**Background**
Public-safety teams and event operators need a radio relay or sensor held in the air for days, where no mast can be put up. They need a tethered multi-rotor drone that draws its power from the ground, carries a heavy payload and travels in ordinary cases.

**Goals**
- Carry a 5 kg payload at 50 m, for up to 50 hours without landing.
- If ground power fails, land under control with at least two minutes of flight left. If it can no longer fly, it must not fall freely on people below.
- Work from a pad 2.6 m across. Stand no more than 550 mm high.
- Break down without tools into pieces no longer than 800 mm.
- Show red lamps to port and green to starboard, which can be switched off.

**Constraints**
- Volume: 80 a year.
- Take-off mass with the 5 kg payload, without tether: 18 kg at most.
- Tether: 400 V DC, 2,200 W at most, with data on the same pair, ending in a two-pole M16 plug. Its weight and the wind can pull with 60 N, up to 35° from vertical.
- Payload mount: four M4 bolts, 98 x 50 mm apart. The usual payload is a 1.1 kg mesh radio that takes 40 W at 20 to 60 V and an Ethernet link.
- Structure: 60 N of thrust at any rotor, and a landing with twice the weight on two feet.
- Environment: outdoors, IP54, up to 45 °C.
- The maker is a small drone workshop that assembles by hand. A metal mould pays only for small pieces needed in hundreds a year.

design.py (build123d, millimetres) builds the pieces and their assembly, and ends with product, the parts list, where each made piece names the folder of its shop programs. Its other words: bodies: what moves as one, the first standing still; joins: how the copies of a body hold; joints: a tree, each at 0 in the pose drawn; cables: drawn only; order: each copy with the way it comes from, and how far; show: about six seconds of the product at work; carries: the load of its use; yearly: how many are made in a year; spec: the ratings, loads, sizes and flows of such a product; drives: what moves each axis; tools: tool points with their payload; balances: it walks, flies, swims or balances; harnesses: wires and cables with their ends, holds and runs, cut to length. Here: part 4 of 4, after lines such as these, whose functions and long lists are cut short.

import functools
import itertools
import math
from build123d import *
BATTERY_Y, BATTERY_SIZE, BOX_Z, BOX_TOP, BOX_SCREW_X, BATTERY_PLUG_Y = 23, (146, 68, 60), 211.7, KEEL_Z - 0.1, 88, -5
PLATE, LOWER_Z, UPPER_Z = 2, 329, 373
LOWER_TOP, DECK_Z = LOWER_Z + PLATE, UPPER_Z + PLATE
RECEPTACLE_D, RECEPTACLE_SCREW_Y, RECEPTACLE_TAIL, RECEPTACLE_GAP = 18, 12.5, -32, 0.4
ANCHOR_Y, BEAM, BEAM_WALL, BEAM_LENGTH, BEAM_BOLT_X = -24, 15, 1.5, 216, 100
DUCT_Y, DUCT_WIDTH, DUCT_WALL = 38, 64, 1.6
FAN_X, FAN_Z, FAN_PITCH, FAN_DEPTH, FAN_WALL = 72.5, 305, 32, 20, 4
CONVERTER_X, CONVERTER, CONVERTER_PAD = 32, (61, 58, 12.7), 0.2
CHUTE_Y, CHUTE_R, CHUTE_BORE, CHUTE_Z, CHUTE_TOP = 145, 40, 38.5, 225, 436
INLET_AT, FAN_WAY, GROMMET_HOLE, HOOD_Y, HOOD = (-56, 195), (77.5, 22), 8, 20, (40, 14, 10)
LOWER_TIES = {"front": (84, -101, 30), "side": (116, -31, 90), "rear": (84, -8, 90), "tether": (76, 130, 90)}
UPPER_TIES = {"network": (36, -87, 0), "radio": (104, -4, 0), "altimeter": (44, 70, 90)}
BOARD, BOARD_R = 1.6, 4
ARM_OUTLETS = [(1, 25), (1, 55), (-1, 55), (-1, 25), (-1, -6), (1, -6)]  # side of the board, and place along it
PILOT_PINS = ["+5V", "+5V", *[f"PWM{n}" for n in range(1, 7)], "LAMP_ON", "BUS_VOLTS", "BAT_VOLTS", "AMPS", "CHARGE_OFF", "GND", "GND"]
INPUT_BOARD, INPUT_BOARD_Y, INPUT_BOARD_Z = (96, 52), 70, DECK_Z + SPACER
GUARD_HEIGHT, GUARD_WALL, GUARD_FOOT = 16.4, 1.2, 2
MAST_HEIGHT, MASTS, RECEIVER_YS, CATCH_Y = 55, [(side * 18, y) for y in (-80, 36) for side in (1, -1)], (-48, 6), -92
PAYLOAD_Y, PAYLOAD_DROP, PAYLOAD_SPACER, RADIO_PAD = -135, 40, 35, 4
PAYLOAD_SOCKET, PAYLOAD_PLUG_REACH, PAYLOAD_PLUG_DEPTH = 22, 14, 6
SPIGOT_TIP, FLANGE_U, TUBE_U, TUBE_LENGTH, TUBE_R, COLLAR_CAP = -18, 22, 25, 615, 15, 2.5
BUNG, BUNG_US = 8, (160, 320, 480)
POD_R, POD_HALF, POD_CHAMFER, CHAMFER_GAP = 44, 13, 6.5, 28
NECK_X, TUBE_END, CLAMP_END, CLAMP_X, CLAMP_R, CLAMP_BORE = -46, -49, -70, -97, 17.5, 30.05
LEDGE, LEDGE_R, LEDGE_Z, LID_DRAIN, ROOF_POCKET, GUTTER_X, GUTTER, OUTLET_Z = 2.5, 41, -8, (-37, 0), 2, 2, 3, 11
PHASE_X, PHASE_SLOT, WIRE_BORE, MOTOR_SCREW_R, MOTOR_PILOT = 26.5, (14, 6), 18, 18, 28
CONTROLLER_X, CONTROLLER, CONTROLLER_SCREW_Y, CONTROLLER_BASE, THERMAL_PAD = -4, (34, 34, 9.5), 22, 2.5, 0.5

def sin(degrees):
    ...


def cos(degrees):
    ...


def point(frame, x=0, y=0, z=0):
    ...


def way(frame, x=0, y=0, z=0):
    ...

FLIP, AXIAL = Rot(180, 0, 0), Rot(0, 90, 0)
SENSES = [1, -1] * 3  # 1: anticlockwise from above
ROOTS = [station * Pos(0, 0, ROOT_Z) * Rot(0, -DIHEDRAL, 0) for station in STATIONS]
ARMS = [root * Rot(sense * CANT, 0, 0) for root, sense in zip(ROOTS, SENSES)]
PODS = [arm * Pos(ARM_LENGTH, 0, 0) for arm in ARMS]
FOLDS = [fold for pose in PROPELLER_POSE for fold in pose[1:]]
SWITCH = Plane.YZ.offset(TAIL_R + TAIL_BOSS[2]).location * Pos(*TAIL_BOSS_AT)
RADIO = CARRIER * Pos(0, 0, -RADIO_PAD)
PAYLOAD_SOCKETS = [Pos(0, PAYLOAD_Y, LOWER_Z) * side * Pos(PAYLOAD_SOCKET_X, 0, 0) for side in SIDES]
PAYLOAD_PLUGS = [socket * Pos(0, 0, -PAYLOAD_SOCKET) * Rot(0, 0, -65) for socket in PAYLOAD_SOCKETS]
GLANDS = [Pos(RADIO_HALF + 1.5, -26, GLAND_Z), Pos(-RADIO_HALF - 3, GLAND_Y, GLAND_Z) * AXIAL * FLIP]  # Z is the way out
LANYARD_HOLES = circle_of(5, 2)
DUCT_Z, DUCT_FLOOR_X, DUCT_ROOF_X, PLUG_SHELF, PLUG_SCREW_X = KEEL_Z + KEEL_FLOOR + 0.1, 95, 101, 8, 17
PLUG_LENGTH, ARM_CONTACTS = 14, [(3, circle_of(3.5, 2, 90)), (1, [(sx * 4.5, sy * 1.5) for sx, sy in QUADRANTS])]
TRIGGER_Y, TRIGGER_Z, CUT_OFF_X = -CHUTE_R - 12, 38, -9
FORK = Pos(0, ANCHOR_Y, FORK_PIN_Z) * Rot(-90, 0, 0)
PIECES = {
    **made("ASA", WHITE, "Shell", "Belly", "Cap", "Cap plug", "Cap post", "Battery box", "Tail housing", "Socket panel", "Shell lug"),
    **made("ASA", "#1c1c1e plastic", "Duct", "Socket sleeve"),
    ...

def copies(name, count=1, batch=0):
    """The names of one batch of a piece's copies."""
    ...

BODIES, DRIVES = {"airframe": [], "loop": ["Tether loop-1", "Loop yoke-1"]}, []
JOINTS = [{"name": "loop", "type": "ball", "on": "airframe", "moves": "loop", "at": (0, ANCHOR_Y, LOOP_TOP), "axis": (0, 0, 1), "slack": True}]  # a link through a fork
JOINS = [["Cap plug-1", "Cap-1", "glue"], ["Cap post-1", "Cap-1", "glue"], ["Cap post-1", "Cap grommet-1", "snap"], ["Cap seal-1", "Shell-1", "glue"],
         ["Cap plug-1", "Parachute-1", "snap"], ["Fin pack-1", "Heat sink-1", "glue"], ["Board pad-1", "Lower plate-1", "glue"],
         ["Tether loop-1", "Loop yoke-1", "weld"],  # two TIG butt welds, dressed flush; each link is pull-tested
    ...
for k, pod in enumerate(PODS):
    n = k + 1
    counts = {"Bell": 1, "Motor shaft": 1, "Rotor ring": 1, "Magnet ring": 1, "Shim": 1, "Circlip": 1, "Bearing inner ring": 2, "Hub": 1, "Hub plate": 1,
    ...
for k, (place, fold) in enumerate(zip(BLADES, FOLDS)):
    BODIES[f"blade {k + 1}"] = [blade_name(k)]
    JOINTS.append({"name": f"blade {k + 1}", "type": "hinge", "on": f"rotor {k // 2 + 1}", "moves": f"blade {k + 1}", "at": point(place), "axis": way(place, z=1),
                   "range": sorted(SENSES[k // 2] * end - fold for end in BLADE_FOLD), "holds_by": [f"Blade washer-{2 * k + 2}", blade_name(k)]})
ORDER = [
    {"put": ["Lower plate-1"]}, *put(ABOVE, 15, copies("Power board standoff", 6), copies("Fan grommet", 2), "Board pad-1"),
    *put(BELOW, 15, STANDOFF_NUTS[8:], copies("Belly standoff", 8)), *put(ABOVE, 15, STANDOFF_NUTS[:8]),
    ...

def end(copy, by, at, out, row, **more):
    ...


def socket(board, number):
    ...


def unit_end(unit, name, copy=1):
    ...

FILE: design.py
def contacts(copy, by, k, u, out):
    """The back of an arm connector."""
    frame, cups = ROOTS[k] * AXIAL, [cup for d, some in ARM_CONTACTS for cup in some]
    return end(f"{copy}-{k + 1}", by, point(frame, z=u), way(frame, z=out), way(frame, y=1), pins={str(n + 1): point(frame, *cup, u) for n, cup in enumerate(cups)})


def tie(name, side, z):
    if name == "far rear":  # taped, as a slot here would open the duct
        return {"by": "tape", "on": "Lower plate-1", "at": (side * 91, 44, z), "along": (0, 1, 0)}
    x, y, angle = {**LOWER_TIES, **UPPER_TIES}[name]
    return {"tie": "Lower plate-1" if name in LOWER_TIES else "Upper plate-1", "at": (side * x, y, z), "along": (side * cos(angle), sin(angle), 0)}


def handed(side, *run):
    return [(side * item[0], *item[1:]) if isinstance(item, tuple) else item for item in run]


def lead(name, after, a, b, run, wires, cover="twisted", **holds):
    """A harness with two ends; its wires are (net, pin, pin, size and colour, amps)."""
    return {"name": name, "after": after, "ends": {"a": a, "b": b}, "holds": holds, "runs": [{"via": ["a", *run, "b"], **({"cover": cover} if cover else {})}],
            "wires": [[net, f"a.{first}", f"b.{second}", size, amps] for net, first, second, size, amps in wires]}


def straight(*nets, amps=0.4):
    """Fine wires from pin to like pin."""
    colours = itertools.cycle(["white", "yellow", "blue", "green", "orange", "violet", "grey", "brown"])
    return [(net, n + 1, n + 1, *(("AWG26 silicone " + ("black" if net == "GND" else "red"), amps) if net[0] == "+" or net == "GND" else ("AWG28 silicone " + next(colours), 0.02)))
            for n, net in enumerate(nets)]


def arm_wires(n, power, signal, lamp, side=1):
    """The six wires of an arm, from the given pins to its connector. Feeds to starboard cross the lamps' two, which turns them green; the arms are all alike."""
    wires = [("GND", "AWG16 silicone black", 12), (f"ARM{n}", "AWG16 silicone red", 12), (f"PWM{n}", "AWG28 silicone white", 0.02), ("GND", "AWG28 silicone brown", 0.02),
             ("LAMP12", "AWG28 silicone orange", 0.06), ("LAMP", "AWG28 silicone blue", 0.06)]
    return [[net, pin, f"arm.{cup}", size, amps] for cup, pin, (net, size, amps) in zip([1, 2, 3, 4, *(5, 6)[::side]], [*power, *signal, *lamp], wires)]


POWER, INPUT, PILOT = "Power board-1", "Input board-1", "Flight controller"
X, Y, Z, FORWARD = (1, 0, 0), (0, 1, 0), (0, 0, 1), (0, -1, 0)
SERIAL, ETHERNET = ("+5V", "TX>RX", "RX>TX", "GND"), ("TX+", "TX-", "RX+", "RX-")
LOWER_DECK, UPPER_DECK, CLOSED = "Power board screw-1", "Antenna deck screw-1", "Upper frame screw-1"
HOOD_Z, FEED_Z, GUARD_TOP = LOWER_Z + CONVERTER_PAD + CONVERTER[2] + HOOD[2] / 2, LOWER_TOP + 3, INPUT_BOARD_Z + BOARD + GUARD_HEIGHT
# Arm feeds: ties, free lengths from the two sockets to the first tie, and the run on to the arm.
FEEDS = {"side": (["side"], 90, 100, (92, -72, 341), [55, (116, -10, 339), (123, -1, 349)]),
         "rear": (["rear", "far rear"], 63, 75, (78, -42, 342), [54, "far rear", 75, (103, 76, 345)]),
         "front": (["front"], 34, 44, None, [59, (99, -88, 341), (112, -86, 349)])}
HARNESSES = []
for k, (pod, (side, _), kind) in enumerate(zip(PODS, ARM_OUTLETS, ["side", "rear", "rear", "side", "front", "front"])):
    n, (ties, power_length, signal_length, bend, onward) = k + 1, FEEDS[kind]
    bend, controller, half = [bend] if bend else [], f"Speed controller-{n}", CONTROLLER[0] / 2
    HARNESSES += [
        {"name": f"Feed {n}", "after": LOWER_DECK,
         "ends": {"power": socket(POWER, 10 + n), "signal": socket(POWER, 20 + n), "arm": contacts("Arm receptacle", "solder", k, RECEPTACLE_TAIL, -1)},
         "holds": {name: tie(name, side, FEED_Z) for name in ties},
         "runs": [handed(side, "power", power_length, *bend, ties[0]), {"via": handed(side, "signal", signal_length, *bend, ties[0]), "cover": "twisted"},
                  handed(side, ties[0], *onward, "arm")],
         "wires": arm_wires(n, ["power.1", "power.2"], ["signal.1", "signal.2"], ["signal.3", "signal.4"], side)},
        {"name": f"Arm {n}", "after": f"Tube lock screw-{n}",
         "ends": {"arm": contacts("Arm plug", "lead", k, SPIGOT_TIP + PLUG_LENGTH, 1), "lamp": socket(f"Lamp board-{n}", 1),
                  "esc": end(controller, "solder", point(pod, CONTROLLER_X - half, 0, 3), way(pod, x=-1), way(pod, y=1), pitch=3.2)},
         "holds": {"fork": {"at": point(pod, TUBE_END - 6), "along": way(pod, x=1)},
                   **{f"bung {j + 1}": {"by": copies("Wire bung", 3, k)[j], "at": point(ARMS[k], u), "along": way(pod, x=1)} for j, u in enumerate(BUNG_US)}},
         "runs": [{"via": ["arm", 164, "bung 1", 161, "bung 2", 161, "bung 3", 155, "fork"], "cover": "braid"},
                  ["fork", 35, "esc"], ["fork", 80, point(pod, -34, -2, -5), point(pod, -5, -12, -6), "lamp"]],
         "wires": arm_wires(n, ["esc.1", "esc.4"], ["esc.2", "esc.3"], ["lamp.1", "lamp.2"])},
        lead(f"Phases {n}", f"Controller screw-{2 * n}", end(f"Stator-{n}", "lead", point(pod, PHASE_X, 0, OUTLET_Z), way(pod, z=-1), way(pod, y=1), pitch=3),
             end(controller, "solder", point(pod, CONTROLLER_X + half, 0, 1.5), way(pod, x=1), way(pod, y=1), pitch=3), [18.5],
             [(phase, pin, pin, f"AWG16 silicone {colour}", 15) for pin, phase, colour in [(1, "U", "yellow"), (2, "V", "blue"), (3, "W", "green")]], None)]
for k, side in enumerate((1, -1)):
    n, converter = k + 1, f"Converter-{k + 1}"
    HARNESSES += [
        lead(f"Converter {n} input", CLOSED, socket(INPUT, n + 1),
             end(converter, "lead", (side * (CONVERTER_X + HOOD[0] / 2), DUCT_Y + HOOD_Y, HOOD_Z), (side, 0, 0), (0, -side, 0), pitch=6), handed(side, 72, (76, 60, 367)),
             [("RETURN", 1, 1, "AWG20 600 V blue", 2.8), (f"HV{n}", 3, 2, "AWG20 600 V orange", 2.8)], "orange sleeve"),
        lead(f"Converter {n} output", LOWER_DECK, socket(POWER, n), end(converter, "lead", (side * 38, DUCT_Y + HOOD_Y - HOOD[1] / 2, HOOD_Z), FORWARD, X, pitch=7),
             handed(side, 64, (29, 22, 352)), [("GND", 1, 1, "AWG12 silicone black", 22), (f"CONV{n}", 2, 2, "AWG12 silicone red", 22)], None),
        lead(f"Fan {n}", LOWER_DECK, socket(POWER, 7 + n), end(f"Fan-{n}", "lead", (side * FAN_WAY[0], FAN_WAY[1], FAN_Z + 20), Z, Y, pitch=1.3),
             handed(side, 92, (42, -17, 359), (68, 12, 355), "seal", 7), straight("+12V", "GND", amps=0.25), "sleeve",
             seal={"by": "glue", "on": f"Fan grommet-{n}", "at": (side * FAN_WAY[0], FAN_WAY[1], LOWER_TOP + 1), "along": Z}),  # silicone closes the grommet
        lead(f"Satellite {n}", UPPER_DECK, unit_end(PILOT, f"gnss {n}"), unit_end("Satellite receiver", "serial", n), handed(side, 62, (43, RECEIVER_YS[k], 417)), straight(*SERIAL)),
        lead(f"Backup radio {n}", UPPER_DECK, unit_end(PILOT, f"radio {n}"), unit_end("Backup radio", "serial", n), handed(side, 88, (65, -9, 386), "tie", 65, (127, 10, 379)),
             straight(*SERIAL), tie=tie("radio", side, DECK_Z + 1.5))]
for k, (kind, d, nets, amps, run) in enumerate([("2x0.25 cable", 2.4, ["PAYLOAD", "GND"], 0.8, [42, (78, -160, 291)]),
                                                ("4x0.08 twisted-pair cable", 3, ETHERNET, 0.02, [75, (-82, -111, 289), (-91, -132, 272)])]):
    plug, gland = PAYLOAD_PLUGS[k], RADIO * GLANDS[k]
    HARNESSES.append({"name": f"Radio lead {k + 1}", "after": f"Payload plug-{k + 1}",
                      "ends": {"a": end(f"Payload socket-{k + 1}", "M8 4", point(plug, PAYLOAD_PLUG_REACH, 0, -5), way(plug, x=1), way(plug, y=1), drawn=f"Payload plug-{k + 1}"),
                               "b": end("Radio-1", "mould", point(gland), way(gland, z=1), Y)},
                      "runs": [["a", *run, "b"]],
                      "cables": [{"kind": kind, "d": d, "from": "a", "to": "b",
                                  "cores": [[net, str(pin + 1), str(pin + 1), ["brown", "blue", "white", "black"][pin], amps] for pin, net in enumerate(nets)]}]})
HARNESSES += [
    lead("Tether", CLOSED, end("Tether inlet-1", "lead", (*INLET_AT, LOWER_Z + 8), Z, X, pitch=5), socket(INPUT, 1),
         [95, (-62, 178, 358), "tie", 70, (-75, 95, 345), "edge", 94, (-64, 84, 414), (-47, 81, 425)], [("RETURN", 1, 1, "AWG18 600 V blue", 5.5), ("HV", 2, 2, "AWG18 600 V orange", 5.5)],
         "orange sleeve", tie=tie("tether", -1, FEED_Z), edge={"by": "glue", "on": "Upper plate-1", "at": (-72, 88.5, UPPER_Z + 1), "along": Z}),
    lead("Battery", LOWER_DECK, end("Battery plug-1", "lead", (0, BATTERY_PLUG_Y, DUCT_Z + PLUG_SHELF + 2.5), Z, X, pitch=11), {**socket(POWER, 3), "out": Z},
         [34, "tape", 84, (0, -9, 345), (0, -24, 364)], [("GND", 1, 1, "AWG10 silicone black", 60), ("BAT", 2, 2, "AWG10 silicone red", 60)], "twisted",
         tape={"by": "tape", "on": "Anchor beam-1", "at": (0, ANCHOR_Y + 13.2, 321), "along": Z}),
    lead("Payload power", LOWER_DECK, socket(POWER, 4), end("Payload socket-1", "lead", point(PAYLOAD_SOCKETS[0], z=8), Z, X, pitch=2), [65, (49, PAYLOAD_Y, 362)],
         [("GND", 1, 2, "AWG22 silicone black", 0.8), ("PAYLOAD", 2, 1, "AWG22 silicone red", 0.8)]),
    lead("Payload data", CLOSED, unit_end("Network switch", "payload"), end("Payload socket-2", "lead", point(PAYLOAD_SOCKETS[1], z=8), Z, X, pitch=1.2),
         [85, (-92, -103, 382), (-76, -112, 374)], straight(*ETHERNET)),
    lead("Flight controller", CLOSED, socket(POWER, 5), unit_end(PILOT, "power"), [108, (0, -130, 374), (0, -98, 395)], straight(*PILOT_PINS, amps=0.86), "braid"),
    lead("Computer power", CLOSED, socket(POWER, 6), unit_end("Companion computer", "power"), [115, (26, -130, 370), (55, -116, 383), (85, -108, 385)], straight("+12V", "GND", amps=0.5)),
    lead("Network power", CLOSED, socket(POWER, 7), unit_end("Network switch", "power"), [105, (-26, -130, 370), (-52, -118, 384), (-78, -106, 386)], straight("+12V", "GND")),
    lead("Computer network", UPPER_DECK, unit_end("Companion computer", "network"), unit_end("Network switch", "computer"),
         [45, (60, -101, 381), "right", 74, "left", 45, (-60, -100, 380)], straight(*ETHERNET), right=tie("network", 1, DECK_Z + 1.3), left=tie("network", -1, DECK_Z + 1.3)),
    lead("Computer serial", UPPER_DECK, unit_end(PILOT, "serial"), unit_end("Companion computer", "serial"), [62, (64, -9, 391)], straight(*SERIAL[1:], amps=0.02)),
    lead("Modem network", UPPER_DECK, unit_end("Network switch", "modem"), unit_end("Tether modem", "network"), [37, (-84, -12, 388)], straight("+12V", *ETHERNET, "GND")),
    lead("Modem line", UPPER_DECK, socket(INPUT, 4), unit_end("Tether modem", "line"), [140, (-4, 46, 408), (-30, 39, 403), (-62, 54, 398), (-88, 64, 388)], straight("LINE_B", "LINE_A")),
    lead("Parachute", "Parachute screw-1", unit_end(PILOT, "parachute"), end("Parachute-1", "JST GH 3", (0, CHUTE_Y + TRIGGER_Y, DECK_Z + TRIGGER_Z), FORWARD, X),
         [73, (6, 55, 412)], straight("FIRE", "FIRED", "GND", amps=0.02)),
    lead("Parachute cut-off", "Parachute screw-1", socket(POWER, 17),
         end("Parachute-1", "JST GH 2", (CUT_OFF_X, CHUTE_Y + TRIGGER_Y, DECK_Z + TRIGGER_Z), FORWARD, X, keyed="by its yellow lead and label"),
         [150, (-50, -24, 376), (-46, 10, 408), (-22, 42, 412), "tape", 30], [("STOP", 1, 1, "AWG26 silicone yellow", 0.01), ("GND", 3, 2, "AWG26 silicone black", 0.01)],
         tape={"by": "tape", "on": "Input guard-1", "at": (-13, 64, GUARD_TOP + 1.3), "along": Y}),
    lead("Compass", UPPER_DECK, unit_end(PILOT, "compass"), unit_end("Compass", "serial"), [50, (18, 42, 406), "tape", 85, (62, 100, 425)], straight("+5V", "SCL", "SDA", "GND", amps=0.02),
         tape={"by": "tape", "on": "Input guard-1", "at": (30, 66, GUARD_TOP + 1.6), "along": (0.6, 0.8, 0)}),
    {"name": "Tail", "after": CLOSED,
     "ends": {"pilot": unit_end(PILOT, "altimeter"), "altimeter": unit_end("Altimeter", "serial"), "board": socket(POWER, 10),
              "switch": end("Safety switch-1", "JST GH 3", point(SWITCH), way(SWITCH, z=-1), Y)},
     "holds": {"tie": tie("altimeter", 1, UPPER_Z - 2), "tape": {"by": "tape", "on": "Parachute-1", "at": (26.3, CHUTE_Y - 32.7, 290), "along": Z, "after": "Parachute screw-1"}},
     "runs": [{"via": run, "cover": "twisted"} for run in (["pilot", 90, (48, 17, 390), (50, 30, 371), "tie"], ["board", 115, (46, -16, 364), (45, 30, 366), "tie"],
                                                           ["tie", 115, (32, 108, 350), "tape"], ["tape", 140, (15, 85, 250), (-8, 86, 205), "altimeter"],
                                                           ["tape", 135, (36, 100, 240), (38, 112, 205), (40, 138, 212), "switch"])],
     "wires": [*[[net, f"pilot.{pin}", f"altimeter.{pin}", size, amps] for net, pin, _, size, amps in straight(*SERIAL)],
               ["STOP", "board.1", "switch.1", "AWG26 silicone yellow", 0.01], ["GND", "board.3", "switch.3", "AWG26 silicone black", 0.01]]},
]


def spin(degrees):
    return {f"rotor {k + 1}": sense * degrees for k, sense in enumerate(SENSES)}


product = {
    "name": "Tethered heavy-lift hexacopter",
    "yearly": 80,
    "pieces": PIECES,
    "bodies": BODIES,
    "joins": JOINS,
    "joints": JOINTS,
    "drives": DRIVES,
    "tools": [{"on": "Payload plate-1", "at": point(RADIO), "payload_kg": 5}],
    "balances": True,
    "harnesses": HARNESSES,
    # A lanyard ties the cap to the canopy's crown; its slack is packed with the canopy
    "cables": [{"d": 1.5, "finish": "white fabric", "through": [["airframe", (x, CHUTE_Y + y, CHUTE_TOP + z), (0, 0, up)]
                                                               for (x, y), up in zip(LANYARD_HOLES, (1, -1)) for z in (-13, -8)[::up]]}],
    "order": ORDER,
    "carries": [{"on": ["Payload plate-1"], "newtons": 50}],
    "show": [{"light": True, "seconds": 0.5}, {"move": {**spin(360), **{f"blade {k + 1}": -fold for k, fold in enumerate(FOLDS)}}, "seconds": 1.5},
             {"move": spin(3960), "seconds": 4, "steady": True}],
    # Loads: full thrust on a side arm and on a corner arm, and the tether's pull in wind.
    "spec": {"grams": 11100, "size": [None, None, 490], "volts": 400, "watts": 2200, "ip": 54,
             "loads": [{"on": f"Motor housing-{k + 1}", "newtons": 60, "way": way(pod, z=1), "at": point(pod, z=POD_HALF)} for k, pod in enumerate(PODS[:2])]
                      + [{"on": "Anchor post-1", "newtons": 60, "way": (0, sin(35), -cos(35)), "at": point(FORK)}]},
}
